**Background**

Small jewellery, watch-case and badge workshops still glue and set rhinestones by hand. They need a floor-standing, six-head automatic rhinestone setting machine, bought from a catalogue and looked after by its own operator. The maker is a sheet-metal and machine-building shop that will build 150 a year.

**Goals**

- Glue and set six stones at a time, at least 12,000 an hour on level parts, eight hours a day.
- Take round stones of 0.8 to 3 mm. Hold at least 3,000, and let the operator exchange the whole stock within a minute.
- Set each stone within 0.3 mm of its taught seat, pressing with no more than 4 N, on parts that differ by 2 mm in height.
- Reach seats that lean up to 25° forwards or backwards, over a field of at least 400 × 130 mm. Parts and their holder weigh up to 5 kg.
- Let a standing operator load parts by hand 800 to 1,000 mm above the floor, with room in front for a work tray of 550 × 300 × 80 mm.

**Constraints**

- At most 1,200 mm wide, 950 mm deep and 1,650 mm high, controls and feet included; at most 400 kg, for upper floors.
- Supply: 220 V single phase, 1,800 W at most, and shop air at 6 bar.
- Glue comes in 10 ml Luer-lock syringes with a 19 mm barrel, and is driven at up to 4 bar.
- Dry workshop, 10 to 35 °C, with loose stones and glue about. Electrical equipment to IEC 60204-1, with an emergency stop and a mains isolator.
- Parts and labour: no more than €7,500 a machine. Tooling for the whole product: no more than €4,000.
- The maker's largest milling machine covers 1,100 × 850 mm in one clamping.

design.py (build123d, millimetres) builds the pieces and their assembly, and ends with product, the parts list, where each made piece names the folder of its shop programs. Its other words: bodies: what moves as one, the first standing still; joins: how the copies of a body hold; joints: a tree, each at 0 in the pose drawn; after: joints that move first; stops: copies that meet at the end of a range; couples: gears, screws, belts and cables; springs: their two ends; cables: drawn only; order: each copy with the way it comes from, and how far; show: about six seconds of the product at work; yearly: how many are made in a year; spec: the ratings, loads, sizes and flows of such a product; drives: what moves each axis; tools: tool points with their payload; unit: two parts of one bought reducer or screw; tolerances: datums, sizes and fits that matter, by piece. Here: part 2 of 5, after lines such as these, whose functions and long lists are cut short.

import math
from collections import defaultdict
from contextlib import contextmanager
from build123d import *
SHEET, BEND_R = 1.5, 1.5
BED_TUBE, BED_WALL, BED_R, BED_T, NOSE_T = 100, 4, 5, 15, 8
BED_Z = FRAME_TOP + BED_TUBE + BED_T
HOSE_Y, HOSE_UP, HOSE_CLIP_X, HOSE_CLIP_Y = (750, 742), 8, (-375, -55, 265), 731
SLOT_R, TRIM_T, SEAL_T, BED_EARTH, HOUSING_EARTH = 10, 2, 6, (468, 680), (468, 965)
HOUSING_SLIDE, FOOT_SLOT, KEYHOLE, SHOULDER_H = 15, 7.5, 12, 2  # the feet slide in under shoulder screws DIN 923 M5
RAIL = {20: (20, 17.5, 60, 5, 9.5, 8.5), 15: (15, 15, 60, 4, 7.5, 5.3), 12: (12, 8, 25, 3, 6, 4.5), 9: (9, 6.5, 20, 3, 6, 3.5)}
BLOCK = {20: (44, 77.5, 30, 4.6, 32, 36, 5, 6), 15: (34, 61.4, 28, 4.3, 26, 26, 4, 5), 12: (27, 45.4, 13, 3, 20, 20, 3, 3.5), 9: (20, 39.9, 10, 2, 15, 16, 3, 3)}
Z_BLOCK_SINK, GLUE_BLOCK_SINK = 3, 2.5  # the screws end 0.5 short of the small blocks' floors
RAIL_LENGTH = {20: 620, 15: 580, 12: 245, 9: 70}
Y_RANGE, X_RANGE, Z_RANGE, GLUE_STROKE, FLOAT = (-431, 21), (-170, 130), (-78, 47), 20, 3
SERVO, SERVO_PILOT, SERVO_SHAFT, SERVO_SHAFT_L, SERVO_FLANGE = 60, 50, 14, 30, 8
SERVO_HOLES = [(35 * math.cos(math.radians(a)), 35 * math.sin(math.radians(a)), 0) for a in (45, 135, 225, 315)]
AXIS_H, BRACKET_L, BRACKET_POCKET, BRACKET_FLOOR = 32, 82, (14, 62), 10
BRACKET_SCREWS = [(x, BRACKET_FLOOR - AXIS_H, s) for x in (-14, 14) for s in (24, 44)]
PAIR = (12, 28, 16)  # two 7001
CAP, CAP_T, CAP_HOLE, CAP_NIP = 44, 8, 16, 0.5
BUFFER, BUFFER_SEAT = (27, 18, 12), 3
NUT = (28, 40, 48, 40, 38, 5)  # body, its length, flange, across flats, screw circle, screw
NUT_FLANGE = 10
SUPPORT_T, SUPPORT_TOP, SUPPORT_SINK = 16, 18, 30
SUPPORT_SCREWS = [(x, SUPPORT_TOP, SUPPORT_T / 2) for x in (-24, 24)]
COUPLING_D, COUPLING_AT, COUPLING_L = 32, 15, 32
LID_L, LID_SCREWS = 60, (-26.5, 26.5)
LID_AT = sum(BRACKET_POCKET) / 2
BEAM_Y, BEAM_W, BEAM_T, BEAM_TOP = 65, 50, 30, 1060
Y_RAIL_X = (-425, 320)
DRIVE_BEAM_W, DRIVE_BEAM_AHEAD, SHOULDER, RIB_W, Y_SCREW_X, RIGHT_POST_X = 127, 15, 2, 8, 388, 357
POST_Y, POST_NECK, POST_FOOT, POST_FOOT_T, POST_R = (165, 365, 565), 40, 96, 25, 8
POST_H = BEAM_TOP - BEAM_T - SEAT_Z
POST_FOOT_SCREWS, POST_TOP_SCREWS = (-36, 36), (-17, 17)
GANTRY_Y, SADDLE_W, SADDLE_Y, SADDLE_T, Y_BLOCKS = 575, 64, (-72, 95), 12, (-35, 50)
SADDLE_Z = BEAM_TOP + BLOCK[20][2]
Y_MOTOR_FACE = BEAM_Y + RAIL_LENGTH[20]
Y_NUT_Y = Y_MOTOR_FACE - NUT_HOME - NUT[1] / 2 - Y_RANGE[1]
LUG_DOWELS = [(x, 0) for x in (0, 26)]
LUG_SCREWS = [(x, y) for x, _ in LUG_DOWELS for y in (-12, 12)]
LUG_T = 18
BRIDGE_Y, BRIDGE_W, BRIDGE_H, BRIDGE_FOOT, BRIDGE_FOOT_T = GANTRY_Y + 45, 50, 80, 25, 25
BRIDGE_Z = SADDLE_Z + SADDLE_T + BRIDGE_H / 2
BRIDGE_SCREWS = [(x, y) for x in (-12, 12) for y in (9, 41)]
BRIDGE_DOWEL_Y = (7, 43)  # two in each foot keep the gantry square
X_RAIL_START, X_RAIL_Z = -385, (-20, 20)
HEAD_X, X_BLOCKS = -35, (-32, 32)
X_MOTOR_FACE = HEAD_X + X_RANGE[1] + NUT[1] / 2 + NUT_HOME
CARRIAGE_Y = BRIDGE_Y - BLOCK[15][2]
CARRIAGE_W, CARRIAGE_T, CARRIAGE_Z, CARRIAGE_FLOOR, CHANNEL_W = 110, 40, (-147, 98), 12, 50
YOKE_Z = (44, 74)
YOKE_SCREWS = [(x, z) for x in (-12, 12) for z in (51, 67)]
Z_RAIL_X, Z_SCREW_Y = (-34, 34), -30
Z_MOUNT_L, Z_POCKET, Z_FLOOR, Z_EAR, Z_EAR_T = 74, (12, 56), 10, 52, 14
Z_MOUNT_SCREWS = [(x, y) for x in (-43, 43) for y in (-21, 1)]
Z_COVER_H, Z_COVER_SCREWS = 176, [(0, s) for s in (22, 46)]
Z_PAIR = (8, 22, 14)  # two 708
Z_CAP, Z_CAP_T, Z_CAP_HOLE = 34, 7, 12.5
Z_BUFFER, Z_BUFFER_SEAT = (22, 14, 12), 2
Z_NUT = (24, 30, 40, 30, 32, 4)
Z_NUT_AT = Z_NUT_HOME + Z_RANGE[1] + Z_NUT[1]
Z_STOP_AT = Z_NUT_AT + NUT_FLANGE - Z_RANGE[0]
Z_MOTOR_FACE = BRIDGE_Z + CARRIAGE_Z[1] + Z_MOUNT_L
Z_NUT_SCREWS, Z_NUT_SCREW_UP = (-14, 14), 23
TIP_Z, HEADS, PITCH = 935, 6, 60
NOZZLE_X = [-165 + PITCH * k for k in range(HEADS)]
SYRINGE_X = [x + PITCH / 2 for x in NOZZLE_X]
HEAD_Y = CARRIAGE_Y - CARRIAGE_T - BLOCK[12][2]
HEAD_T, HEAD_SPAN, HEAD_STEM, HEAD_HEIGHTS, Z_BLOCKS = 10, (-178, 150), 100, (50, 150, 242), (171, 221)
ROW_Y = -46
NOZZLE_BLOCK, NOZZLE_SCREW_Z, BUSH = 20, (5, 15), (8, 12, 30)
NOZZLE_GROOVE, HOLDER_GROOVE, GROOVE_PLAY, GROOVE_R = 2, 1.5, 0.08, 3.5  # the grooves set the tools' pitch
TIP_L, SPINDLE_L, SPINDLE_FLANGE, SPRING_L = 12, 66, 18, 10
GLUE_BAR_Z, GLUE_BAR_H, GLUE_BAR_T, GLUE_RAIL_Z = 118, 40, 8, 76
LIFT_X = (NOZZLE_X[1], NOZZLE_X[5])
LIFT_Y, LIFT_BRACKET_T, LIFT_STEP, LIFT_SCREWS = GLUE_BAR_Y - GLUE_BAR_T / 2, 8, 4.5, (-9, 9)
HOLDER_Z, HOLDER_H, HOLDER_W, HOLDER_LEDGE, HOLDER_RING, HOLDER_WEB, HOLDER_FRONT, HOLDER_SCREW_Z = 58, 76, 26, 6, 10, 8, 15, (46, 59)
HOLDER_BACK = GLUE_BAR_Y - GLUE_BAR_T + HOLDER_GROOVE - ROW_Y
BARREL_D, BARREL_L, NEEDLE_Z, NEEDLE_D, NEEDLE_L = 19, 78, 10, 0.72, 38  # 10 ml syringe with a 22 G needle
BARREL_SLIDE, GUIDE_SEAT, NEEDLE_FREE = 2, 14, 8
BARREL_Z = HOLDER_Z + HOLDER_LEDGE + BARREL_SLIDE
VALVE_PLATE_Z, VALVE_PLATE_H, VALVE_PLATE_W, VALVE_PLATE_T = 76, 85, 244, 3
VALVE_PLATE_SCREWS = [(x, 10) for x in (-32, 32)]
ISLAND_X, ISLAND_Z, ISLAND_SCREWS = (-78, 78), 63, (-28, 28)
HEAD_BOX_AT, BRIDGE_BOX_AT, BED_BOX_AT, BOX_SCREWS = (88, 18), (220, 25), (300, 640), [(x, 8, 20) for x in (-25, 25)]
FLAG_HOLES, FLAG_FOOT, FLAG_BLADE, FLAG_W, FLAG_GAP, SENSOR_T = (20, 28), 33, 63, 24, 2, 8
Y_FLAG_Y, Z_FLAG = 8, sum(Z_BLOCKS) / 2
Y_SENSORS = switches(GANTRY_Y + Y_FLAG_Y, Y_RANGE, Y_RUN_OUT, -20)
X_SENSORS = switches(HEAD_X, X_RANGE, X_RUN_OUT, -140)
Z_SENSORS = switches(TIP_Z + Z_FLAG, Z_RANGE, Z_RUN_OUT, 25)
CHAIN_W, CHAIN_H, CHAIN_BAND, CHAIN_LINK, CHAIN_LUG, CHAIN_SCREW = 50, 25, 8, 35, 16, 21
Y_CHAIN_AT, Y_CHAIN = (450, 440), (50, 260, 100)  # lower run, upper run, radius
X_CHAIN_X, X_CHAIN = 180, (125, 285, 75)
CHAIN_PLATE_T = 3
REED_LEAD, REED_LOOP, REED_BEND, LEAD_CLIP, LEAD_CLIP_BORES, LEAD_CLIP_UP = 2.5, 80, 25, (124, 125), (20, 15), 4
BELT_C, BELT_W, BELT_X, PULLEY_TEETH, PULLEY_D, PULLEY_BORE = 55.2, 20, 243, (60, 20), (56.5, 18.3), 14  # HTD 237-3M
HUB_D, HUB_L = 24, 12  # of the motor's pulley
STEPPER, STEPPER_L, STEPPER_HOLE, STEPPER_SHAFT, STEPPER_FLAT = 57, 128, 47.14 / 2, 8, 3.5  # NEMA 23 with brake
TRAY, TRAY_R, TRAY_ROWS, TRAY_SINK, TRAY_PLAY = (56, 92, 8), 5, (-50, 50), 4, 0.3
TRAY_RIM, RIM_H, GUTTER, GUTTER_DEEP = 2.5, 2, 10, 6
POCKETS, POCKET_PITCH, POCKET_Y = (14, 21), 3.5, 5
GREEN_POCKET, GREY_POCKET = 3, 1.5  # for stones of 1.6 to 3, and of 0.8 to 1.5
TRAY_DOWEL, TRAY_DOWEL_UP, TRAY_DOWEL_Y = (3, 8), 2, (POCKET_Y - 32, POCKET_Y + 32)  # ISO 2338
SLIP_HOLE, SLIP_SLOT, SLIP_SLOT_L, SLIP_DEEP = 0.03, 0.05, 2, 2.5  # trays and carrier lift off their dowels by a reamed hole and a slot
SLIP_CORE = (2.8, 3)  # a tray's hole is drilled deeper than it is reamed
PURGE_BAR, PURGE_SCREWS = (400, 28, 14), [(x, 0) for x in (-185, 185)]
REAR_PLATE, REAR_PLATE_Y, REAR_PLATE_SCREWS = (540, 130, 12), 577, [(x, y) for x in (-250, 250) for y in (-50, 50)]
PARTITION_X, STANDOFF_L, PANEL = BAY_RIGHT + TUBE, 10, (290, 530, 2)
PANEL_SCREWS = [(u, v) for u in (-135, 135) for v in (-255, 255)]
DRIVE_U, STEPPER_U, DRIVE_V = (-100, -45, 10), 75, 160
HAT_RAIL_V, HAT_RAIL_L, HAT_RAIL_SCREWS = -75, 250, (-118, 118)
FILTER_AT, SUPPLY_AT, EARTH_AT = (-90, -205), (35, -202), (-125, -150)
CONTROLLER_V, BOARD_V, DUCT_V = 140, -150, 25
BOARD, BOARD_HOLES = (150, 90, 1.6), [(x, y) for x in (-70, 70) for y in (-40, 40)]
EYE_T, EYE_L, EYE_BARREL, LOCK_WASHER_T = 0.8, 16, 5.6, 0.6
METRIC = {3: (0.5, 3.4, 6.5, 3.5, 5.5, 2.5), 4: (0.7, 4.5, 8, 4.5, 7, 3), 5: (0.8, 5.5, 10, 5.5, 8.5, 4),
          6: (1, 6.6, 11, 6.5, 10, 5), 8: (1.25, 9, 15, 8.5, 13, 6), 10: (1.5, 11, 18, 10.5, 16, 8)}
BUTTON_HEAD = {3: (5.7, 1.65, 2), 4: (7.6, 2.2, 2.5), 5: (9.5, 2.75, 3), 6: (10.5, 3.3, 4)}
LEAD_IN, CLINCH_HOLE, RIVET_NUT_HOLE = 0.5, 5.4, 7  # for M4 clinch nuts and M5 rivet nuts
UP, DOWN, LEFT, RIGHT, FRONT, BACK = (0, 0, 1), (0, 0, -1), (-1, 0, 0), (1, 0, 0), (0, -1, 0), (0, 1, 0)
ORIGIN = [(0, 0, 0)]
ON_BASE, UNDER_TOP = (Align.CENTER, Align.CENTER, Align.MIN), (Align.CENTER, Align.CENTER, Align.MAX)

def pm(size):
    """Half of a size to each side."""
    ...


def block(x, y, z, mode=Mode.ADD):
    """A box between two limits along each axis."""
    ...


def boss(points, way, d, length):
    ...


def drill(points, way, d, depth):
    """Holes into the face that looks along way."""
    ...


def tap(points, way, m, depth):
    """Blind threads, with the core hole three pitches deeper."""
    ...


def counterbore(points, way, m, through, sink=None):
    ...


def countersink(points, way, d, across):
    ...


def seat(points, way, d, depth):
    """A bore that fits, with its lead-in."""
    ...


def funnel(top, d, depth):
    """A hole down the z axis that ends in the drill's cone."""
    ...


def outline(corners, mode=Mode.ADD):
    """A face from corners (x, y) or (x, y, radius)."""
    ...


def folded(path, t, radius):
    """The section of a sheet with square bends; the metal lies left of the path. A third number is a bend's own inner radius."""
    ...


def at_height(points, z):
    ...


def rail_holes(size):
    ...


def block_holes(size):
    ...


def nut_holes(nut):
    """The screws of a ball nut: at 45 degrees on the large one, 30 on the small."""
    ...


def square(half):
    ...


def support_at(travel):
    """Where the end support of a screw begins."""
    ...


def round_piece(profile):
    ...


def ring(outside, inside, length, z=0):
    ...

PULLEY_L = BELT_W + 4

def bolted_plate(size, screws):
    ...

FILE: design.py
def stone_tray(pocket):
    """Stones are shaken and brushed inside its rim until one lies face up in each conical pocket; the rest go into the gutter."""
    w, length, top = TRAY[0] - 2 * TRAY_RIM, TRAY[1] - 2 * TRAY_RIM, TRAY[2]
    with BuildPart() as p:
        with BuildSketch():
            RectangleRounded(*TRAY[:2], TRAY_R)
        extrude(amount=top)
        with BuildSketch(Plane.XY.offset(top)):
            RectangleRounded(w, length, TRAY_R - TRAY_RIM)
        extrude(amount=-RIM_H, mode=Mode.SUBTRACT)
        with BuildSketch(Plane.XY.offset(top)):
            with Locations((0, (GUTTER - length) / 2)):
                RectangleRounded(w, GUTTER, TRAY_R - TRAY_RIM)
        extrude(amount=-GUTTER_DEEP, mode=Mode.SUBTRACT)
        with Locations((0, POCKET_Y, top - RIM_H)):
            with GridLocations(POCKET_PITCH, POCKET_PITCH, *POCKETS):
                Cone(0, pocket / 2, pocket / 2, align=UNDER_TOP, mode=Mode.SUBTRACT)
        drill([(0, TRAY_DOWEL_Y[0], 0)], DOWN, TRAY_DOWEL[0] + SLIP_HOLE, SLIP_DEEP)
        drill([(0, TRAY_DOWEL_Y[0], 0)], DOWN, *SLIP_CORE)
        with BuildSketch():
            with Locations((0, TRAY_DOWEL_Y[1])):
                SlotCenterToCenter(SLIP_SLOT_L, TRAY_DOWEL[0] + SLIP_SLOT, rotation=90)
        extrude(amount=SLIP_DEEP, mode=Mode.SUBTRACT)
    return p.part


def make_green_tray():
    return stone_tray(GREEN_POCKET)


def make_grey_tray():
    return stone_tray(GREY_POCKET)


def make_purge_bar():
    """Six wells into which the needles are purged."""
    with BuildPart() as p:
        add(bolted_plate(PURGE_BAR, PURGE_SCREWS))
        drill([(PITCH * (k - (HEADS - 1) / 2), 0, PURGE_BAR[2]) for k in range(HEADS)], UP, 16, 11)
    return p.part


def make_rear_plate():
    return bolted_plate(REAR_PLATE, REAR_PLATE_SCREWS)


# ================================================================ Y axis
def make_beam_post():
    foot, neck = POST_FOOT / 2, POST_NECK / 2
    with BuildPart() as p:
        with BuildSketch(Plane.YZ):
            outline([(-foot, 0), (foot, 0), (foot, POST_FOOT_T, 2), (neck, POST_FOOT_T, POST_R), (neck, POST_H), (-neck, POST_H), (-neck, POST_FOOT_T, POST_R), (-foot, POST_FOOT_T, 2)])
        extrude(amount=BEAM_W / 2, both=True)
        drill([(0, y, 0) for y in POST_FOOT_SCREWS], DOWN, METRIC[8][1], POST_FOOT_T)
        tap([(x, 0, POST_H) for x in POST_TOP_SCREWS], UP, 6, 14)
    return p.part


def y_beam(width, post_x, ahead=0):
    """The rail's seat is z = 0, and its middle x = 0."""
    with BuildPart() as p:
        block((-BEAM_W / 2, width - BEAM_W / 2), (-ahead, RAIL_LENGTH[20]), (-BEAM_T, 0))
        tap([(0, y, 0) for y in rail_holes(20)], UP, 5, 13)
        counterbore([(post_x + x, y - BEAM_Y, 0) for x in POST_TOP_SCREWS for y in POST_Y], UP, 6, BEAM_T)
    return p.part


def make_guide_beam():
    return y_beam(BEAM_W, 0)


def make_drive_beam():
    """The master rail lies against its shoulder, and both supports of the screw against the rib. A short rib backs the end support."""
    screw_x, face = Y_SCREW_X - Y_RAIL_X[1], Y_MOTOR_FACE - BEAM_Y
    length, support = (-DRIVE_BEAM_AHEAD, RAIL_LENGTH[20]), face - support_at(Y_RANGE) - SUPPORT_T
    with BuildPart() as p:
        add(y_beam(DRIVE_BEAM_W, RIGHT_POST_X - Y_RAIL_X[1], DRIVE_BEAM_AHEAD))
        block((-BEAM_W / 2, -RAIL[20][0] / 2), length, (0, SHOULDER))
        block((screw_x - AXIS_H - RIB_W, screw_x - AXIS_H), length, (0, SHOULDER))
        block((screw_x - 10, DRIVE_BEAM_W - BEAM_W / 2), (-DRIVE_BEAM_AHEAD, support), (0, SHOULDER))
        tap([(screw_x + x, face - s, 0) for x, _, s in BRACKET_SCREWS], UP, 5, 12)
        tap([(screw_x + x, face - support_at(Y_RANGE) - s, 0) for x, _, s in SUPPORT_SCREWS], UP, 5, 12)
        tap([(-BEAM_W / 2, y - BEAM_Y, -11) for y in Y_SENSORS], LEFT, 3, 7)
    return p.part


Y_FLAG_X = -BEAM_W / 2 - SENSOR_T - FLAG_GAP - SHEET


def make_saddle():
    """Joins two blocks and carries one end of the bridge; the same piece serves both sides."""
    bridge = BRIDGE_Y - GANTRY_Y
    with BuildPart() as p:
        with BuildSketch():
            outline([(x, y, 3) for x, y in zip(pm(SADDLE_W) + pm(SADDLE_W)[::-1], (SADDLE_Y[0],) * 2 + (SADDLE_Y[1],) * 2)])
        extrude(amount=SADDLE_T)
        counterbore([(x, at + y, SADDLE_T) for at in Y_BLOCKS for x, y in block_holes(20)], UP, 5, SADDLE_T)
        drill([(x, bridge + y, SADDLE_T) for x, y in BRIDGE_SCREWS], UP, 6, SADDLE_T)
        seat([(0, bridge + y, SADDLE_T) for y in BRIDGE_DOWEL_Y], UP, 6, SADDLE_T)
        seat([(x, Y_NUT_Y - GANTRY_Y + y, SADDLE_T) for x, y in LUG_DOWELS], UP, 6, SADDLE_T)
        drill([(x, Y_NUT_Y - GANTRY_Y + y, SADDLE_T) for x, y in LUG_SCREWS], UP, 5, SADDLE_T)
        drill([(Y_FLAG_X + x, Y_FLAG_Y, SADDLE_T) for x in FLAG_HOLES], UP, 3, SADDLE_T)
    return p.part


# ---- Pieces of the screw drives: z runs along the screw from the motor's face, y away from the seat
def motor_face(wall):
    """The seat of a 60 mm servo flange."""
    seat(ORIGIN, DOWN, SERVO_PILOT, 4)
    drill(ORIGIN, DOWN, COUPLING_D + 4, wall)
    tap(SERVO_HOLES, DOWN, 5, 10)


def bearing_end(length, wall, pair, cap_hole, m):
    """The seat of an angular-contact pair, whose shoulder touches the outer ring only."""
    seat([(0, 0, length)], UP, pair[1], pair[2])
    drill([(0, 0, length)], UP, pair[1] - 5, wall)
    tap(at_height(square(cap_hole), length), UP, m, 2.5 * m)


def make_motor_bracket():
    start, end = BRACKET_POCKET
    with BuildPart() as p:
        block(pm(2 * AXIS_H), pm(2 * AXIS_H), (0, BRACKET_L))
        with BuildSketch(Plane.XZ.offset(-AXIS_H)):
            with Locations((0, (start + end) / 2)):
                RectangleRounded(42, end - start, 8)
        extrude(amount=2 * AXIS_H - BRACKET_FLOOR, mode=Mode.SUBTRACT)
        drill(BRACKET_SCREWS, BACK, METRIC[5][1], BRACKET_FLOOR)
        motor_face(start + 8)
        bearing_end(BRACKET_L, BRACKET_L - end, PAIR, CAP_HOLE, 4)
        tap([(x, AXIS_H, LID_AT) for x in LID_SCREWS], BACK, 4, 8)
    return p.part


def make_coupling_lid():
    """Keeps fingers from the coupling and the lock nut."""
    with BuildPart() as p:
        with BuildSketch():
            RectangleRounded(2 * AXIS_H, LID_L, 3)
            with Locations(*[(x, 0) for x in LID_SCREWS]):
                Circle(METRIC[4][1] / 2, mode=Mode.SUBTRACT)
        extrude(amount=SHEET)
    return p.part


def bearing_cap(size, t, hole, m, pair, buffer, sink):
    """Only its raised land bears, so that the screws clamp the outer rings whatever their width."""
    with BuildPart() as p:
        with BuildSketch(Plane.XY.offset(CAP_NIP)):
            RectangleRounded(size, size, 4)
        extrude(amount=t - CAP_NIP)
        boss(ORIGIN, UP, pair[1] - 0.2, CAP_NIP)
        drill([(0, 0, t)], UP, pair[1] - 5, t)
        drill([(0, 0, t)], UP, buffer[0], sink)
        drill(at_height(square(hole), t), UP, METRIC[m][1], t)
    return p.part


def make_bearing_cap():
    return bearing_cap(CAP, CAP_T, CAP_HOLE, 4, PAIR, BUFFER, BUFFER_SEAT)


def make_end_support():
    """The 6000 bearing floats in its bore."""
    with BuildPart() as p:
        block(pm(2 * AXIS_H), (-AXIS_H, SUPPORT_TOP), (0, SUPPORT_T))
        seat([(0, 0, SUPPORT_T)], UP, 26, 10)
        drill([(0, 0, SUPPORT_T)], UP, 20, SUPPORT_T)
        drill(ORIGIN, DOWN, BUFFER[0], BUFFER_SEAT)
        counterbore(SUPPORT_SCREWS, BACK, 5, AXIS_H + SUPPORT_TOP, SUPPORT_SINK)
    return p.part


def nut_seat(nut):
    """The bore for a ball nut whose flange lies on z = 0."""
    seat(ORIGIN, UP, nut[0], nut[1])
    tap(at_height(nut_holes(nut), 0), UP, nut[5], 12 if nut is NUT else 8)


LUG_LOW = SADDLE_Z + SADDLE_T - BEAM_TOP - AXIS_H


def on_lug(points):
    return [(Y_RAIL_X[1] - Y_SCREW_X + x, LUG_LOW + LUG_T, y - NUT[1] / 2) for x, y in points]


def make_y_nut_bracket():
    tip, top = Y_RAIL_X[1] - Y_SCREW_X - 10, LUG_LOW + LUG_T
    with BuildPart() as p:
        with BuildSketch():
            outline([(-26, -24, 3), (26, -24, 3), (26, top), (tip, top), (tip, LUG_LOW), (-26, LUG_LOW, 8)])
        extrude(amount=-NUT[1])
        nut_seat(NUT)
        drill(on_lug(LUG_SCREWS), BACK, METRIC[5][1], LUG_T)
        seat(on_lug(LUG_DOWELS), BACK, 6, LUG_T)
    return p.part


Y_CHAIN_END = Y_CHAIN_AT[1] - Y_CHAIN[0] + Y_CHAIN[1]


def make_chain_plate():
    """Takes the moving end of the Y chain along with the nut."""
    chain, rear, half = Y_CHAIN_AT[0] - Y_RAIL_X[1], Y_CHAIN_END + CHAIN_LUG - Y_NUT_Y, CHAIN_W / 2 + 3
    with BuildPart() as p:
        with BuildSketch():
            outline([(-10, -20, 3), (chain + half, -20, 3), (chain + half, rear, 3), (chain - half, rear, 3), (chain - half, 20, 3), (-10, 20, 3)])
            with Locations(*LUG_SCREWS):
                Circle(METRIC[5][1] / 2, mode=Mode.SUBTRACT)
            with Locations(*[(chain + s * CHAIN_SCREW, rear - CHAIN_LUG / 2) for s in (-1, 1)]):
                Circle(METRIC[4][1] / 2, mode=Mode.SUBTRACT)
        extrude(amount=CHAIN_PLATE_T)
    return p.part


def make_sensor_flag():
    with BuildPart() as p:
        with BuildSketch(Plane.XZ):
            folded([(FLAG_FOOT, 0), (0, 0), (0, -FLAG_BLADE)], SHEET, BEND_R)
        extrude(amount=FLAG_W / 2, both=True)
        drill([(x, 0, 0) for x in FLAG_HOLES], UP, METRIC[3][1], SHEET)
    return p.part


# ================================================================ X axis
def make_bridge():
    """Its rail seats are y = 0; the lower rail is the master, and lies against the rib. The screw's supports stand on a rib at its back."""
    low, top = pm(BRIDGE_H)
    left, right = Y_RAIL_X[0] + BRIDGE_FOOT, Y_RAIL_X[1] - BRIDGE_FOOT
    foot, half_rail = low + BRIDGE_FOOT_T, RAIL[15][0] / 2
    with BuildPart() as p:
        with BuildSketch(Plane.XZ):
            start, end = left - 2 * BRIDGE_FOOT, right + 2 * BRIDGE_FOOT
            outline([(start, low), (end, low), (end, foot), (right, foot, 7.5), (right, top), (left, top), (left, foot, 7.5), (start, foot)])
        extrude(amount=-BRIDGE_W)
        block((left + 10, right - 10), (-SHOULDER, 0), (X_RAIL_Z[0] + half_rail, X_RAIL_Z[1] - half_rail - 1))
        block((left + 10, right - 10), (BRIDGE_W, BRIDGE_W + SHOULDER), (low, -AXIS_H))
        tap([(X_RAIL_START + x, 0, z) for x in rail_holes(15) for z in X_RAIL_Z], FRONT, 4, 12)
        drill([(at + x, y, foot) for at in Y_RAIL_X for x, y in BRIDGE_SCREWS], UP, METRIC[6][1], BRIDGE_FOOT_T)
        seat([(at, y, foot) for at in Y_RAIL_X for y in BRIDGE_DOWEL_Y], UP, 6, BRIDGE_FOOT_T)
        tap([(X_MOTOR_FACE - s, BRIDGE_W, z) for z, _, s in BRACKET_SCREWS], BACK, 5, 12)
        tap([(X_MOTOR_FACE - support_at(X_RANGE) - s, BRIDGE_W, z) for z, _, s in SUPPORT_SCREWS], BACK, 5, 12)
        tap([(X_CHAIN_X - CHAIN_LUG / 2, BRIDGE_W / 2 + s * CHAIN_SCREW, top) for s in (-1, 1)], UP, 4, 8)
        tap([(x, BRIDGE_W / 2, low) for x in X_SENSORS], DOWN, 3, 7)
        tap([(BRIDGE_BOX_AT[0] + x, BRIDGE_BOX_AT[1] - y, low) for x, y, _ in BOX_SCREWS], DOWN, 4, 7)
    return p.part


X_FLAG_Z = -BRIDGE_H / 2 - SENSOR_T - FLAG_GAP
X_BLOCK_HOLES = [(at + along, z + across) for at in X_BLOCKS for z in X_RAIL_Z for across, along in block_holes(15)]


def make_carriage():
    """A channel: the Z rails lie on its ribs, and the Z screw between them. Its back is y = 0."""
    low, top = CARRIAGE_Z
    stop = Z_MOTOR_FACE - Z_STOP_AT - Z_BUFFER[2] - BRIDGE_Z
    with BuildPart() as p:
        block(pm(CARRIAGE_W), (-CARRIAGE_T, 0), CARRIAGE_Z)
        with BuildSketch(Plane.XZ.offset(CARRIAGE_FLOOR)):
            outline([(-CHANNEL_W / 2, top), (-CHANNEL_W / 2, stop, 8), (CHANNEL_W / 2, stop, 8), (CHANNEL_W / 2, top)])
        extrude(amount=CARRIAGE_T, mode=Mode.SUBTRACT)
        counterbore([(x, -CARRIAGE_T, z) for x, z in X_BLOCK_HOLES], FRONT, 4, CARRIAGE_T, CARRIAGE_T - CARRIAGE_FLOOR + METRIC[4][3])
        counterbore([(x, -CARRIAGE_FLOOR, z) for x, z in YOKE_SCREWS], FRONT, 5, CARRIAGE_FLOOR)
        tap([(x, -CARRIAGE_T, low + z) for x in Z_RAIL_X for z in rail_holes(12)], FRONT, 3, 8)
        tap([(x, Z_SCREW_Y - y, top) for x, y in Z_MOUNT_SCREWS], UP, 5, 13)
        tap([(x, 0, VALVE_PLATE_Z + z) for x, z in VALVE_PLATE_SCREWS], BACK, 5, 11)
        tap([(0, 0, X_FLAG_Z - z) for z in FLAG_HOLES], BACK, 3, 8)
        tap([(CARRIAGE_W / 2, -CARRIAGE_T / 2, z - BRIDGE_Z) for z in Z_SENSORS], RIGHT, 3, 7)
    return p.part


YOKE_REACH = CARRIAGE_Y - BRIDGE_Y - BRIDGE_W - AXIS_H


def make_yoke():
    """Reaches from the carriage's back over the bridge to the X nut."""
    low, top = YOKE_Z
    with BuildPart() as p:
        with BuildSketch():
            outline([(-26, -22, 3), (low, -22, 8), (low, YOKE_REACH), (top, YOKE_REACH), (top, 22, 12), (-26, 22, 3)])
        extrude(amount=-NUT[1])
        nut_seat(NUT)
        tap([(z, YOKE_REACH, x - NUT[1] / 2) for x, z in YOKE_SCREWS], FRONT, 5, 11)
    return p.part


X_CHAIN_END = X_CHAIN_X + X_CHAIN[0] - X_CHAIN[1] - HEAD_X
X_CHAIN_TOP = BRIDGE_H / 2 + 2 * X_CHAIN[2] + CHAIN_H
X_CHAIN_HOLES = [(X_CHAIN_END - CHAIN_LUG / 2, BRIDGE_Y + BRIDGE_W / 2 - CARRIAGE_Y + s * CHAIN_SCREW) for s in (-1, 1)]
VALVE_TAB_Z = X_CHAIN_TOP - VALVE_PLATE_Z


def make_valve_plate():
    """Stands on the carriage's back; its tab takes the moving end of the X chain."""
    t = VALVE_PLATE_T
    with BuildPart() as p:
        with BuildSketch(Plane.XZ):
            with Locations((0, VALVE_PLATE_H / 2 - 1)):
                RectangleRounded(VALVE_PLATE_W, VALVE_PLATE_H - 2, 4)
        extrude(amount=-t)
        with BuildSketch(Plane.YZ.offset(X_CHAIN_END - 45)):
            folded([(X_CHAIN_HOLES[1][1] + 8, VALVE_TAB_Z + t), (0, VALVE_TAB_Z + t), (0, VALVE_PLATE_H - 10)], t, t)
        extrude(amount=45)
        drill([(x, 0, z) for x, z in VALVE_PLATE_SCREWS], FRONT, METRIC[5][1], t)
        drill([(at + x, 0, ISLAND_Z) for at in ISLAND_X for x in ISLAND_SCREWS], FRONT, METRIC[4][1], t)
        drill([(HEAD_BOX_AT[0] + x, 0, HEAD_BOX_AT[1] + y) for x, y, _ in BOX_SCREWS], FRONT, CLINCH_HOLE, t)
        drill(at_height(X_CHAIN_HOLES, VALVE_TAB_Z + t), UP, METRIC[4][1], t)
    return p.part


# ================================================================ Z axis
def make_z_mount():
    start, end = Z_POCKET
    ear = Z_MOUNT_L - Z_EAR_T
    with BuildPart() as p:
        block(pm(2 * AXIS_H), pm(SERVO), (0, ear))
        block(pm(2 * Z_EAR), pm(SERVO), (ear, Z_MOUNT_L))
        with BuildSketch(Plane.XZ.offset(-SERVO / 2)):
            with Locations((0, (start + end) / 2)):
                RectangleRounded(40, end - start, 8)
        extrude(amount=SERVO - Z_FLOOR, mode=Mode.SUBTRACT)
        motor_face(start + 8)
        bearing_end(Z_MOUNT_L, Z_MOUNT_L - end, Z_PAIR, Z_CAP_HOLE, 3)
        drill(at_height(Z_MOUNT_SCREWS, Z_MOUNT_L), UP, METRIC[5][1], Z_EAR_T)
        for hand in (-1, 1):
            tap([(hand * AXIS_H, y, s) for y, s in Z_COVER_SCREWS], (hand, 0, 0), 4, 8)
    return p.part


def make_z_cap():
    return bearing_cap(Z_CAP, Z_CAP_T, Z_CAP_HOLE, 3, Z_PAIR, Z_BUFFER, Z_BUFFER_SEAT)


Z_NUT_REACH = CARRIAGE_Y + Z_SCREW_Y - HEAD_Y


def make_z_nut_block():
    with BuildPart() as p:
        block(pm(40), (-Z_NUT[3] / 2, Z_NUT_REACH), (-Z_NUT[1], 0))
        nut_seat(Z_NUT)
        tap([(x, Z_NUT_REACH, -Z_NUT_SCREW_UP) for x in Z_NUT_SCREWS], BACK, 5, 12)
    return p.part


def make_z_cover():
    low = Z_MOUNT_L - Z_EAR_T - 2
    half, front = AXIS_H + SHEET, SERVO / 2 + 2 + SHEET
    with BuildPart() as p:
        with BuildSketch(Plane.XY.offset(low)):
            folded([(half, -20), (half, front), (-half, front), (-half, -20)], SHEET, BEND_R)
        extrude(amount=-Z_COVER_H)
        drill([(half, y, s) for y, s in Z_COVER_SCREWS], RIGHT, METRIC[4][1], 2 * half)
    return p.part


# ================================================================ head
Z_BLOCK_HOLES = [(at + across, z + along) for at in Z_RAIL_X for z in Z_BLOCKS for across, along in block_holes(12)]
Z_NUT_HOLES = [(x, Z_MOTOR_FACE - Z_NUT_AT + Z_NUT_SCREW_UP - TIP_Z) for x in Z_NUT_SCREWS]
Z_FLAG_X = CARRIAGE_W / 2 + SENSOR_T + FLAG_GAP + SHEET


def make_head_plate():
    """An upturned T. Its back is y = 0, and the nozzle tips are at z = 0. Each nozzle block is set against the left wall of its groove."""
    (left, right), (low, shoulder, top), stem = HEAD_SPAN, HEAD_HEIGHTS, HEAD_STEM / 2
    with BuildPart() as p:
        with BuildSketch(Plane.XZ):
            outline([(left, low, 2), (right, low, 2), (right, shoulder), (stem, shoulder, 8), (stem, top, 3), (-stem, top, 3), (-stem, shoulder, 8), (left, shoulder, 3)])
        extrude(amount=HEAD_T)
        with BuildSketch(Plane.XZ.offset(HEAD_T)):
            with Locations(*[(x, low) for x in NOZZLE_X]):
                RectangleRounded(NOZZLE_BLOCK + GROOVE_PLAY, 2 * (NOZZLE_BLOCK + GROOVE_R + 0.5), GROOVE_R)
        extrude(amount=-NOZZLE_GROOVE, mode=Mode.SUBTRACT)
        counterbore([(x, -HEAD_T, z) for x, z in Z_BLOCK_HOLES], FRONT, 3, HEAD_T, Z_BLOCK_SINK)
        drill([(x, -HEAD_T, z) for x, z in Z_NUT_HOLES], FRONT, METRIC[5][1], HEAD_T)
        drill([(x, -HEAD_T, low + z) for x in NOZZLE_X for z in NOZZLE_SCREW_Z], FRONT, METRIC[4][1], HEAD_T)
        drill([(x, -HEAD_T, GLUE_RAIL_Z + z) for x in LIFT_X for z in rail_holes(9)], FRONT, 3, HEAD_T)
        drill([(Z_FLAG_X - x, -HEAD_T, Z_FLAG) for x in FLAG_HOLES], FRONT, 3, HEAD_T)
        drill([(LEAD_CLIP[0], -HEAD_T, LEAD_CLIP[1])], FRONT, 3, HEAD_T)
        tap([(at + x, -HEAD_T / 2, shoulder) for at in LIFT_X for x in LIFT_SCREWS], UP, 4, 10)
    return p.part


BARREL_DROP = BUSH[2] - NOZZLE_BLOCK


def make_nozzle_block():
    """The bush hangs below the shank, which passes over the trays when the nozzle works on the fixture's low rear edge."""
    back, half = NOZZLE_GROOVE - ROW_Y - HEAD_T, NOZZLE_BLOCK / 2
    with BuildPart() as p:
        with BuildSketch(Plane.YZ):
            outline([(-half, 0), (half, 0), (half, BARREL_DROP, 5), (back, BARREL_DROP), (back, BUSH[2]), (-half, BUSH[2])])
        extrude(amount=half, both=True)
        seat([(0, 0, BUSH[2])], UP, BUSH[1], BUSH[2])
        tap([(0, back, BARREL_DROP + z) for z in NOZZLE_SCREW_Z], BACK, 4, 10)
    return p.part


# The spindle stands on the tip at z = 0. Its shoulder ends the float, and the clip in its groove holds it against the spring.
SPINDLE_D, SPINDLE_BORE, SPINDLE_FLATS, AIR_BORE = BUSH[0] - 0.04, 4.2, (10, 8), 2.5
CLIP_Z, SPINDLE_SHOULDER = SPINDLE_FLANGE + SPRING_L + BUSH[2], SPINDLE_FLANGE + SPRING_L - FLOAT
SPINDLE = [(0, 0), (11.4, 0), (12, 0.3), (12, SPINDLE_FLANGE - 3), (14, SPINDLE_FLANGE - 3), (14, SPINDLE_FLANGE), (10, SPINDLE_FLANGE), (10, SPINDLE_SHOULDER),
           (SPINDLE_D, SPINDLE_SHOULDER), (SPINDLE_D, SPINDLE_L - 0.5), (SPINDLE_D - 1, SPINDLE_L), (0, SPINDLE_L)]
CLIP_T, CLIP_GROOVE, RING_GROOVE, SPINDLE_THREADS = 0.7, (6, 0.8), (7.2, 0.8), (7, 5.5)


def make_nozzle_spindle():
    """A spanner holds it by its flats while the tip is changed."""
    flats, high = SPINDLE_FLATS
    with BuildPart() as p:
        add(round_piece(SPINDLE))
        add(ring(10, *CLIP_GROOVE, CLIP_Z + CLIP_T - CLIP_GROOVE[1]), mode=Mode.SUBTRACT)
        for side in (-1, 1):
            block(pm(2 * flats), (side * flats / 2, side * flats), (0, high), Mode.SUBTRACT)
        drill(ORIGIN, DOWN, SPINDLE_BORE, SPINDLE_L)
        drill(ORIGIN, DOWN, 5, SPINDLE_THREADS[0])
        drill(ORIGIN, DOWN, *RING_GROOVE)
        drill([(0, 0, SPINDLE_L)], UP, 5, SPINDLE_THREADS[1])
    return p.part


# The tip's mouth is a cone that centres stones of 0.8 to 3; its M5 stud screws into the spindle.
TIP = [(0, 0), (1, 0), (1, 1.5), (5, 5), (5, 7), (10, 7), (10, TIP_L), (5, TIP_L), (5, TIP_L + 5), (4, TIP_L + 5.5), (0, TIP_L + 5.5)]
TIP_BORE, TIP_MOUTH, TIP_WAY, TIP_RELIEF, TIP_HEX = 0.5, 0.7, (2, 13.8), (3.9, 1.5), 8


def make_nozzle_tip():
    with BuildPart() as p:
        add(round_piece(TIP))
        with BuildSketch():
            RegularPolygon(TIP_HEX / 2, 6, major_radius=False)
        extrude(amount=TIP[-1][1], mode=Mode.INTERSECT)
        add(ring(6, *TIP_RELIEF, TIP_L), mode=Mode.SUBTRACT)
        drill(ORIGIN, DOWN, TIP_BORE, TIP[-1][1])
        countersink(ORIGIN, DOWN, TIP_BORE, TIP_MOUTH)
        funnel(TIP[-1][1], *TIP_WAY)
    return p.part


SPRING_D, SPRING_WIRE, SPRING_FREE, SPRING_COILS = 12, 0.7, 15, 4


def make_nozzle_spring():
    return ring(SPRING_D, SPRING_D - 2 * SPRING_WIRE, SPRING_L)


GLUE_BLOCK_HOLES = [(at + across, along) for at in LIFT_X for across, along in block_holes(9)]


def make_glue_bar():
    """Each holder is set against the left wall of its groove."""
    with BuildPart() as p:
        block((SYRINGE_X[0] - 15, SYRINGE_X[-1] + 15), (-GLUE_BAR_T, 0), pm(GLUE_BAR_H))
        with Locations(*[(x, -GLUE_BAR_T, 0) for x in SYRINGE_X]):
            Box(HOLDER_W + GROOVE_PLAY, 2 * HOLDER_GROOVE, GLUE_BAR_H, mode=Mode.SUBTRACT)
        counterbore([(x, -GLUE_BAR_T, z) for x, z in GLUE_BLOCK_HOLES], FRONT, 3, GLUE_BAR_T, GLUE_BLOCK_SINK)
        drill([(x, -GLUE_BAR_T, HOLDER_Z + z - GLUE_BAR_Z) for x in SYRINGE_X for z in HOLDER_SCREW_Z], FRONT, 4, GLUE_BAR_T)
        tap([(x, -GLUE_BAR_T / 2, GLUE_BAR_H / 2) for x in LIFT_X], UP, 5, 10)
    return p.part

def make_syringe_holder():
    """The barrel slides in the ring: after a change all six needles are let down onto the level fixture, and the wing screws are tightened."""
    web, ring = HOLDER_BACK - HOLDER_WEB, HOLDER_H - HOLDER_RING
    with BuildPart() as p:
        with BuildSketch(Plane.YZ):
            outline([(-HOLDER_FRONT, 0), (HOLDER_BACK, 0), (HOLDER_BACK, HOLDER_H), (-HOLDER_FRONT, HOLDER_H), (-HOLDER_FRONT, ring), (web, ring), (web, HOLDER_LEDGE), (-HOLDER_FRONT, HOLDER_LEDGE)])
        extrude(amount=HOLDER_W / 2, both=True)
        seat([(0, 0, HOLDER_H)], UP, BARREL_D + 0.3, HOLDER_RING)
        seat(ORIGIN, DOWN, GUIDE_SEAT, HOLDER_LEDGE)
        counterbore([(0, web, z) for z in HOLDER_SCREW_Z], FRONT, 4, HOLDER_WEB)
        drill([(0, -HOLDER_FRONT, ring + HOLDER_RING / 2)], FRONT, 4, HOLDER_FRONT)
    return p.part


# The guide is pressed into the holder's ledge, whose underside is z = 0. Its bores clear the Luer lock and the hub, and end in a drill's cone.
GUIDE_END, GUIDE_SPIGOT = NEEDLE_Z + NEEDLE_FREE - HOLDER_Z, GUIDE_SEAT + 0.04
GUIDE = [(0, GUIDE_END), (2.5, GUIDE_END), (8, GUIDE_END + 6), (8, -18), (13, -15), (13, -3), (16, -3), (16, 0), (GUIDE_SPIGOT, 0), (GUIDE_SPIGOT, HOLDER_LEDGE - LEAD_IN),
         (GUIDE_SPIGOT - 2 * LEAD_IN, HOLDER_LEDGE), (0, HOLDER_LEDGE)]
GUIDE_BORES, GUIDE_HOLE = ((10.5, 18.5), (5, 41)), 0.8


def make_needle_guide():
    """Holds the needle just above its point, however barrel and hub sit."""
    with BuildPart() as p:
        add(round_piece(GUIDE))
        for d, depth in GUIDE_BORES:
            funnel(HOLDER_LEDGE, d, depth)
        drill([(0, 0, GUIDE_END)], DOWN, GUIDE_HOLE, -GUIDE_END)
    return p.part


def make_cylinder_bracket():
    """Stepped below for the nut on the cylinder's M10 x 1 nose."""
    with BuildPart() as p:
        with BuildSketch():
            outline([(-15, 0), (-15, LIFT_Y - 11, 4), (15, LIFT_Y - 11, 4), (15, 0)])
        extrude(amount=LIFT_BRACKET_T)
        block(pm(30), (LIFT_Y - 11, LIFT_Y + 11), (0, LIFT_STEP), Mode.SUBTRACT)
        drill([(0, LIFT_Y, LIFT_BRACKET_T)], UP, 10.2, LIFT_BRACKET_T)
        drill([(x, -HEAD_T / 2, LIFT_BRACKET_T) for x in LIFT_SCREWS], UP, METRIC[4][1], LIFT_BRACKET_T)
    return p.part


# ================================================================ electrical plates and board
DRIVE_SCREWS, STEPPER_SCREWS = [(0, v) for v in (-93, 93)], [(0, v) for v in (-72, 72)]
FILTER_SCREWS, SUPPLY_SCREWS = [(0, v) for v in (-44, 44)], [(u, 0) for u in (-85, 85)]
CONTROLLER_SCREWS, DUCT_SCREWS = [(u, v) for u in (-105, 105) for v in (-50, 50)], [(u, 0) for u in (-110, 110)]


def moved(points, to):
    return [(to[0] + u, to[1] + v) for u, v in points]


POWER_THREADS = [*[h for u in DRIVE_U for h in moved(DRIVE_SCREWS, (u, DRIVE_V))], *moved(STEPPER_SCREWS, (STEPPER_U, DRIVE_V)),
                 *[(u, HAT_RAIL_V) for u in HAT_RAIL_SCREWS], *moved(FILTER_SCREWS, FILTER_AT), *moved(SUPPLY_SCREWS, SUPPLY_AT), *moved(DUCT_SCREWS, (0, DUCT_V))]
CONTROL_THREADS = [*moved(CONTROLLER_SCREWS, (0, CONTROLLER_V)), *moved(DUCT_SCREWS, (0, DUCT_V))]


def electrical_plate(threads, pressed, d):
    with BuildPart() as p:
        with BuildSketch():
            RectangleRounded(*PANEL[:2], 5)
            with Locations(*PANEL_SCREWS):
                Circle(6.5 / 2, mode=Mode.SUBTRACT)
        extrude(amount=PANEL[2])
        drill(at_height(threads, PANEL[2]), UP, CLINCH_HOLE, PANEL[2])
        drill(at_height(pressed, PANEL[2]), UP, d, PANEL[2])
    return p.part


def make_power_plate():
    return electrical_plate(POWER_THREADS, [EARTH_AT], 5)


def make_control_plate():
    return electrical_plate(CONTROL_THREADS, moved(BOARD_HOLES, (0, BOARD_V)), 4.2)


def make_interface_board():
    with BuildPart() as p:
        with BuildSketch():
            Rectangle(*BOARD[:2])
            with Locations(*BOARD_HOLES):
                Circle(3.2 / 2, mode=Mode.SUBTRACT)
        extrude(amount=BOARD[2])
    return p.part


# ================================================================ bought: fasteners
def hex_socket(top, key, depth):
    with BuildSketch(Plane.XY.offset(top)) as socket:
        RegularPolygon(key / 2, 6, major_radius=False)
    extrude(socket.sketch, amount=-depth, mode=Mode.SUBTRACT)


def make_cap_screw(m, length):
    head, key = METRIC[m][4:]
    with BuildPart() as p:
        add(round_piece([(0, -length), (m, -length), (m, 0), (head, 0), (head, m), (0, m)]))
        hex_socket(m, key, 0.55 * m)
    return p.part


def make_button_screw(m, length):
    head, high, key = BUTTON_HEAD[m]
    with BuildPart() as p:
        add(round_piece([(0, -length), (m, -length), (m, 0), (head, 0), (head, 0.15 * high), (0.85 * head, 0.55 * high), (0.5 * head, high), (0, high)]))
        hex_socket(high, key, 0.6 * high)
    return p.part


def make_countersunk_screw():
    with BuildPart() as p:
        add(round_piece([(0, -16), (5, -16), (5, -3.1), (11.2, 0), (0, 0)]))
        hex_socket(0, 3, 1.9)
    return p.part


def make_shoulder_screw():
    """DIN 923 M5; its shoulder stands on z = 0."""
    top = SHOULDER_H + 2.7
    with BuildPart() as p:
        add(round_piece([(0, -7), (5, -7), (5, 0), (7, 0), (7, SHOULDER_H), (11, SHOULDER_H), (11, top), (0, top)]))
        block(pm(1.2), pm(11), (top - 1.3, top), Mode.SUBTRACT)
    return p.part


def make_set_screw(m, length):
    with BuildPart() as p:
        add(round_piece([(0, -length), (0.75 * m, -length), (m, m / 8 - length), (m, 0), (0, 0)]))
        hex_socket(0, m / 2, 0.4 * m)
    return p.part


def make_dowel(d, length):
    # At its nominal size, without the m6 oversize that makes it tight in a reamed hole
    return round_piece([(0, 0), (0.8 * d, 0), (d, d / 10), (d, length - d / 10), (0.8 * d, length), (0, length)])


def hex_nut(m, flats, high):
    with BuildPart() as p:
        with BuildSketch():
            RegularPolygon(flats / 2, 6, major_radius=False)
            Circle(m / 2, mode=Mode.SUBTRACT)
        extrude(amount=high)
    return p.part


def make_clinch_nut():
    # Clinch nuts, studs and standoffs are drawn without their knurls, and without the heads that sink flush into the sheet's far side
    return round_piece([(4, -0.9), (CLINCH_HOLE, -0.9), (CLINCH_HOLE, 0), (7.9, 0), (7.9, 2), (4, 2)])


def make_rivet_nut():
    # As it is pushed in, without the bulge that setting raises behind the wall
    return round_piece([(5.6, 0), (RIVET_NUT_HOLE, 0), (RIVET_NUT_HOLE, -12), (5, -12), (5, -6), (5.6, -6)])


def make_hose_clip():
    """Two 6 mm tubes snap into it from above; its screw is at the origin."""
    bores = [(y - HOSE_CLIP_Y, HOSE_UP) for y in HOSE_Y]
    with BuildPart() as p:
        with BuildSketch(Plane.YZ):
            outline([(-5, 0), (24.5, 0), (24.5, 11), (5.5, 11), (5.5, 3), (-5, 3)])
            with Locations(*bores):
                Circle(6.1 / 2, mode=Mode.SUBTRACT)
                Rectangle(5, HOSE_UP, align=(Align.CENTER, Align.MIN), mode=Mode.SUBTRACT)
        extrude(amount=6, both=True)
        drill([(0, 0, 3)], UP, METRIC[4][1], 3)
    return p.part


def make_lead_clip():
    """Two sensor leads snap into it from above; its screw is at the origin."""
    near, far, top = min(LEAD_CLIP_BORES) - 3, max(LEAD_CLIP_BORES) + 3, LEAD_CLIP_UP + 2
    with BuildPart() as p:
        with BuildSketch(Plane.YZ):
            outline([(-4, 0), (far, 0), (far, top), (near, top), (near, 2), (-4, 2)])
            with Locations(*[(y, LEAD_CLIP_UP) for y in LEAD_CLIP_BORES]):
                Circle((REED_LEAD + 0.1) / 2, mode=Mode.SUBTRACT)
                Rectangle(2, LEAD_CLIP_UP, align=(Align.CENTER, Align.MIN), mode=Mode.SUBTRACT)
        extrude(amount=4, both=True)
        drill([(0, 0, 2)], UP, METRIC[3][1], 2)
    return p.part


def edge_trim(w, h, r, t):
    """A rubber channel round the edge of a slot in a plate that lies on z = 0."""
    with BuildPart() as p:
        with BuildSketch(Plane.XY.offset(-TRIM_T)):
            RectangleRounded(w + 2 * TRIM_T, h + 2 * TRIM_T, r + TRIM_T)
            RectangleRounded(w - 2 * TRIM_T, h - 2 * TRIM_T, r - TRIM_T, mode=Mode.SUBTRACT)
        extrude(amount=t + 2 * TRIM_T)
        with BuildSketch():
            Rectangle(2 * w, 2 * h)
            RectangleRounded(w, h, r, mode=Mode.SUBTRACT)
        extrude(amount=t, mode=Mode.SUBTRACT)
    return p.part


def make_slot_seal(slot):
    """Foam that shuts a slot over the electrics, pierced for each lead."""
    (x, y), w, h = slot
    with BuildPart() as p:
        with BuildSketch():
            RectangleRounded(w - 2 * TRIM_T, h - 2 * TRIM_T, SLOT_R - TRIM_T)
        extrude(amount=SEAL_T)
        for (u, v), d in piercings(BED_Z - BED_T):
            if abs(u - x) < w / 2 and abs(v - y) < h / 2:
                drill([(u - x, v - y, SEAL_T)], UP, d + 0.6, SEAL_T)
    return p.part


def make_stud():
    return round_piece([(0, 0), (5, 0), (5, 15.4), (3.8, 16), (0, 16)])


def make_earth_lug():
    """A ring terminal for M5, its crimp barrel toward +y."""
    with BuildPart() as p:
        with BuildSketch():
            Circle(5)
            Rectangle(4, EYE_L, align=(Align.CENTER, Align.MIN))
            Circle(5.3 / 2, mode=Mode.SUBTRACT)
        extrude(amount=EYE_T)
        with BuildSketch(Plane.XZ.offset(-EYE_L)):
            with Locations((0, EYE_BARREL / 2 + 0.2)):
                Circle(EYE_BARREL / 2)
        extrude(amount=EYE_L / 2)
    return p.part


def e_clip(groove, outside, t):
    with BuildPart() as p:
        with BuildSketch():
            Circle(outside / 2)
            Circle(groove / 2, mode=Mode.SUBTRACT)
            outline([(0, 0), (0.43 * groove, 0.2 * groove), (0.45 * groove, outside), (-0.45 * groove, outside), (-0.43 * groove, 0.2 * groove)], Mode.SUBTRACT)
        extrude(amount=t)
    return p.part


def make_o_ring():
    with BuildPart() as p:
        Torus(3, 0.5)
    return p.part


# ================================================================ bought: guides and drives
def rail_section(size, play):
    """A profile rail across its length, with a raceway in each flank."""
    half, high = RAIL[size][0] / 2 + play, RAIL[size][1]
    side = [(half, 0), (half, 0.45 * high + play), (0.8 * half, 0.55 * high + play), (0.8 * half, 0.7 * high - play), (half, 0.8 * high - play), (half, high + play)]
    return side + [(-x, z) for x, z in side[::-1]]


def make_rail(size):
    _, high, _, m, sink_d, sink = RAIL[size]
    with BuildPart() as p:
        with BuildSketch(Plane.XZ):
            outline(rail_section(size, 0))
        extrude(amount=-RAIL_LENGTH[size])
        drill([(0, y, high) for y in rail_holes(size)], UP, METRIC[m][1], high)
        drill([(0, y, high) for y in rail_holes(size)], UP, sink_d, sink)
    return p.part


def make_block(size):
    w, length, high, gap, _, _, m, depth = BLOCK[size]
    with BuildPart() as p:
        block(pm(w), pm(0.7 * length), (gap, high))
        block(pm(w - 1), pm(length), (gap, high - 0.5))  # end caps with wipers
        with BuildSketch(Plane.XZ):
            outline(rail_section(size, 0.02))
        extrude(amount=length, both=True, mode=Mode.SUBTRACT)
        drill(at_height(block_holes(size), high), UP, m, depth)
    return p.part


def servo(length):
    """60 mm flange; the plugs for power and encoder stand on the +y side."""
    with BuildPart() as p:
        with BuildSketch():
            RectangleRounded(SERVO, SERVO, 6)
        extrude(amount=-SERVO_FLANGE)
        with BuildSketch():
            RegularPolygon(SERVO / 2 - 0.5, 8, major_radius=False, rotation=22.5)
        extrude(amount=-length)
        boss(ORIGIN, UP, SERVO_PILOT, 3)
        for z in servo_plugs(length):
            block(pm(22), (SERVO / 2 - 1, SERVO / 2 + 12), (z - 9, z + 9))
        drill(SERVO_HOLES, UP, METRIC[5][1], SERVO_FLANGE)
        drill([(0, 0, 3)], UP, SERVO_SHAFT + 0.1, 23)
    return p.part


def servo_plugs(length):
    return (-length + 52, -length + 14)


def make_servo_shaft():
    return round_piece([(0, -20), (SERVO_SHAFT, -20), (SERVO_SHAFT, SERVO_SHAFT_L), (0, SERVO_SHAFT_L)])


def make_coupling(bore):
    """Two clamp hubs and a disc pack."""
    hub, d = COUPLING_L / 2 - 3, COUPLING_D
    return round_piece([(SERVO_SHAFT, 0), (d, 0), (d, hub), (d - 3, hub), (d - 3, COUPLING_L - hub), (d, COUPLING_L - hub), (d, COUPLING_L), (bore, COUPLING_L),
                        (bore, COUPLING_L / 2), (SERVO_SHAFT, COUPLING_L / 2)])


def make_ball_screw(travel):
    """Diameter 16, with machined ends."""  # a plain shaft without its ball track
    end = support_at(travel) + SUPPORT_T - 8
    return round_piece([(0, 33), (10, 33), (10, 49), (PAIR[0], 49), (PAIR[0], BRACKET_L), (16, BRACKET_L), (16, end), (10.01, end), (10.01, end + 8), (8, end + 8), (8, end + 9.05),
                        (10, end + 9.05), (10, end + 11), (0, end + 11)])


def make_z_screw():
    end = Z_STOP_AT + 6
    return round_piece([(0, 33), (6, 33), (6, 47), (Z_PAIR[0], 47), (Z_PAIR[0], Z_MOUNT_L), (12, Z_MOUNT_L), (12, end), (0, end)])


def ball_nut(nut, screw):
    body, length, flange, flats, _, m = nut
    with BuildPart() as p:
        with BuildSketch():
            Circle(flange / 2)
            Rectangle(flange, flats, mode=Mode.INTERSECT)
        extrude(amount=NUT_FLANGE)
        boss(ORIGIN, DOWN, body - 0.04, length)
        drill([(0, 0, NUT_FLANGE)], UP, screw + 0.1, length + NUT_FLANGE)
        drill(at_height(nut_holes(nut), NUT_FLANGE), UP, METRIC[m][1], NUT_FLANGE)
    return p.part


def bearing_ring(size, outer):
    bore, outside, width = size
    split_d = bore + 0.32 * (outside - bore)
    return ring(outside, split_d + 0.1, width) if outer else ring(split_d, bore, width)


def lock_nut(m, flats, high):
    """With a collar that reaches the inner ring."""
    with BuildPart() as p:
        add(hex_nut(m, flats, high))
        add(ring(m + 4, m, 4, high))
    return p.part


def make_stepper():
    """Brake and encoder lie under its rear cover."""
    with BuildPart() as p:
        with BuildSketch():
            RectangleRounded(STEPPER, STEPPER, 5)
        extrude(amount=-76)
        with BuildSketch():
            RectangleRounded(STEPPER - 4, STEPPER - 4, 8)
        extrude(amount=-STEPPER_L)
        boss(ORIGIN, UP, 38.1, 1.6)
        drill(at_height(square(STEPPER_HOLE), 0), UP, 4, 10)
        drill([(0, 0, 1.6)], UP, STEPPER_SHAFT + 0.1, 21.6)
    return p.part


def make_stepper_shaft():
    with BuildPart() as p:
        boss([(0, 0, -20)], UP, STEPPER_SHAFT, 55)
        block(pm(STEPPER_SHAFT), (-STEPPER_SHAFT, -STEPPER_FLAT), (4, 35), Mode.SUBTRACT)
        block((STEPPER_FLAT, STEPPER_SHAFT), pm(STEPPER_SHAFT), (4, 35), Mode.SUBTRACT)
    return p.part


def pulley(d, teeth, bore):
    with BuildPart() as p:
        add(ring(d, bore, PULLEY_L, -PULLEY_L / 2))
        with PolarLocations(d / 2 - 0.3, teeth):
            Cylinder(0.9, PULLEY_L, mode=Mode.SUBTRACT)
    return p.part


def make_cradle_pulley():
    """Its set screw lies well under the teeth."""
    d = PULLEY_D[0]
    with BuildPart() as p:
        add(pulley(d, PULLEY_TEETH[0], PULLEY_BORE))
        for z in (-PULLEY_L / 2, PULLEY_L / 2 - 1.5):
            add(ring(d + 5, PULLEY_BORE, 1.5, z))
        drill([(0, d / 2, 0)], BACK, 5, d / 2)
    return p.part


HUB_SCREWS = (FRONT, RIGHT)


def on_hub(way, radius):
    return (way[0] * radius, way[1] * radius, -(PULLEY_L + HUB_L) / 2)


def make_motor_pulley():
    """It has no flanges, so that it slides into the belt with its motor. Two set screws in its hub bear on the shaft's flats."""
    with BuildPart() as p:
        add(pulley(PULLEY_D[1], PULLEY_TEETH[1], STEPPER_SHAFT))
        add(ring(HUB_D, STEPPER_SHAFT, HUB_L, -PULLEY_L / 2 - HUB_L))
        for way in HUB_SCREWS:
            drill([on_hub(way, HUB_D / 2)], way, 4, HUB_D / 2)
    return p.part


def make_tilt_belt():
    # Its back alone, without the teeth
    with BuildPart() as p:
        with BuildSketch():
            for more, mode in ((1.2, Mode.ADD), (0, Mode.SUBTRACT)):
                large, small = (d / 2 + more for d in PULLEY_D)
                lean = math.asin((large - small) / BELT_C)
                cos, sin = math.cos(lean), math.sin(lean)
                Circle(large, mode=mode)
                with Locations((0, -BELT_C)):
                    Circle(small, mode=mode)
                outline([(large * cos, -large * sin), (-large * cos, -large * sin), (-small * cos, -BELT_C - small * sin), (small * cos, -BELT_C - small * sin)], mode)
        extrude(amount=BELT_W / 2, both=True)
    return p.part


def chain_end(lug_t, hole):
    """The last link of a cable chain, which runs on toward +x; its lugs lie on z = 0."""
    with BuildPart() as p:
        with BuildSketch(Plane.XZ):
            outline([(0, 0), (CHAIN_LINK, 0, 8), (CHAIN_LINK, CHAIN_H, 8), (0, CHAIN_H)])
            with Locations((CHAIN_LINK - CHAIN_H / 2, CHAIN_H / 2)):
                Circle(3, mode=Mode.SUBTRACT)
        extrude(amount=CHAIN_W / 2, both=True)
        block((0, CHAIN_LINK), pm(CHAIN_W - 12), (3, CHAIN_H - 3), Mode.SUBTRACT)
        block((CHAIN_LINK / 2, CHAIN_LINK), pm(CHAIN_W - 12), (0, CHAIN_H), Mode.SUBTRACT)
        for s in (-1, 1):
            block((-CHAIN_LUG, 0), (s * (CHAIN_SCREW - 4), s * CHAIN_W / 2), (0, lug_t))
        drill(at_height(CHAIN_LUGS, lug_t), UP, hole, lug_t)
    return p.part


CHAIN_LUGS = [(-CHAIN_LUG / 2, s * CHAIN_SCREW) for s in (-1, 1)]


def make_sensor():
    """It senses at its +y end, and its lead leaves at -y."""
    with BuildPart() as p:
        block(pm(10), (-18, 8), (0, SENSOR_T))
        drill([(0, 0, SENSOR_T)], UP, METRIC[3][1], SENSOR_T)
        drill([(0, 0, SENSOR_T)], UP, 6, 3.2)
    return p.part


BOX_PORTS = [(-25 + 10 * k, -18, 10) for k in range(6)]


def make_sensor_box():
    with BuildPart() as p:
        block(pm(64), pm(30), (0, 20))
        boss(BOX_PORTS, BACK, 8, 4)
        drill(BOX_SCREWS, UP, METRIC[4][1], 20)
    return p.part


# ================================================================ bought: pneumatics and tools
CYLINDER_L, PISTON_Z, PISTON_T, ROD_END, LOWER_PORT = 66, 34, 8, -28, (0, 17, 16)


def make_cylinder():
    """Bore 16, with a flow control at each port."""
    with BuildPart() as p:
        add(round_piece([(5.1, -8), (10, -8), (10, 0), (18.3, 0), (18.3, CYLINDER_L), (9, CYLINDER_L), (9, CYLINDER_L + 16), (0, CYLINDER_L + 16),
                         (0, PISTON_Z + PISTON_T), (16, PISTON_Z + PISTON_T), (16, PISTON_Z - GLUE_STROKE), (5.1, PISTON_Z - GLUE_STROKE)]))
        boss([(0, 8, 7)], BACK, 8, 14)
        boss([LOWER_PORT], DOWN, 8, 9)
    return p.part


def make_piston_rod():
    return round_piece([(0, ROD_END), (5, ROD_END), (5, PISTON_Z), (15.9, PISTON_Z), (15.9, PISTON_Z + PISTON_T), (0, PISTON_Z + PISTON_T)])


def make_reed_switch():
    with BuildPart() as p:
        add(ring(19.3, 18.3, 5))
        block((9.3, 16), (-4, 10), (0, 5))
    return p.part


FITTING_TOP, STEM_FREE, GENERATOR_L = 13, 14, 59


def make_push_fitting():
    with BuildPart() as p:
        add(hex_nut(AIR_BORE, 10, 5))
        add(round_piece([(AIR_BORE, -4), (5, -4), (5, 0), (9.5, 0), (9.5, FITTING_TOP), (4, FITTING_TOP), (4, 3), (AIR_BORE, 3)]))
        drill([(0, 0, FITTING_TOP)], UP, 4, FITTING_TOP - 3)
    return p.part


def make_vacuum_stem():
    return ring(4, AIR_BORE, STEM_FREE + 20)


def make_vacuum_generator():
    """An inline ejector: air enters at the top and leaves by the side, and draws through the bottom."""
    with BuildPart() as p:
        add(round_piece([(4, 0), (10.5, 0), (12.8, 3), (12.8, 44), (11, 44), (11, 47), (12.8, 47), (12.8, GENERATOR_L), (1, GENERATOR_L), (1, 30), (AIR_BORE, 30), (AIR_BORE, 10), (4, 10)]))
        drill([(0, -6.4, 24)], FRONT, 3, 6.4)
    return p.part


EARS = (32, 21, 2)


def make_syringe():
    """It stands on z = 0 with its Luer lock below, and has two ears at the top."""
    with BuildPart() as p:
        add(round_piece([(6, -8), (10, -8), (10, 0), (BARREL_D, 0), (BARREL_D, BARREL_L), (16, BARREL_L), (16, 4), (2, 1.5), (2, -2), (6, -2)]))
        with BuildSketch(Plane.XY.offset(BARREL_L)):
            SlotOverall(*EARS[:2])
            Circle(8, mode=Mode.SUBTRACT)
        extrude(amount=-EARS[2])
    return p.part


def make_glue_needle():
    tip = NEEDLE_Z - BARREL_Z
    hub = tip + NEEDLE_L
    return round_piece([(0.4, tip), (NEEDLE_D, tip), (NEEDLE_D, hub), (4, hub), (6, -12), (7.5, -12), (7.5, -8), (6, -8), (6, -2), (2, -2), (2, -12), (0.4, hub + 2)])


AIR_CAP_TOP = 24
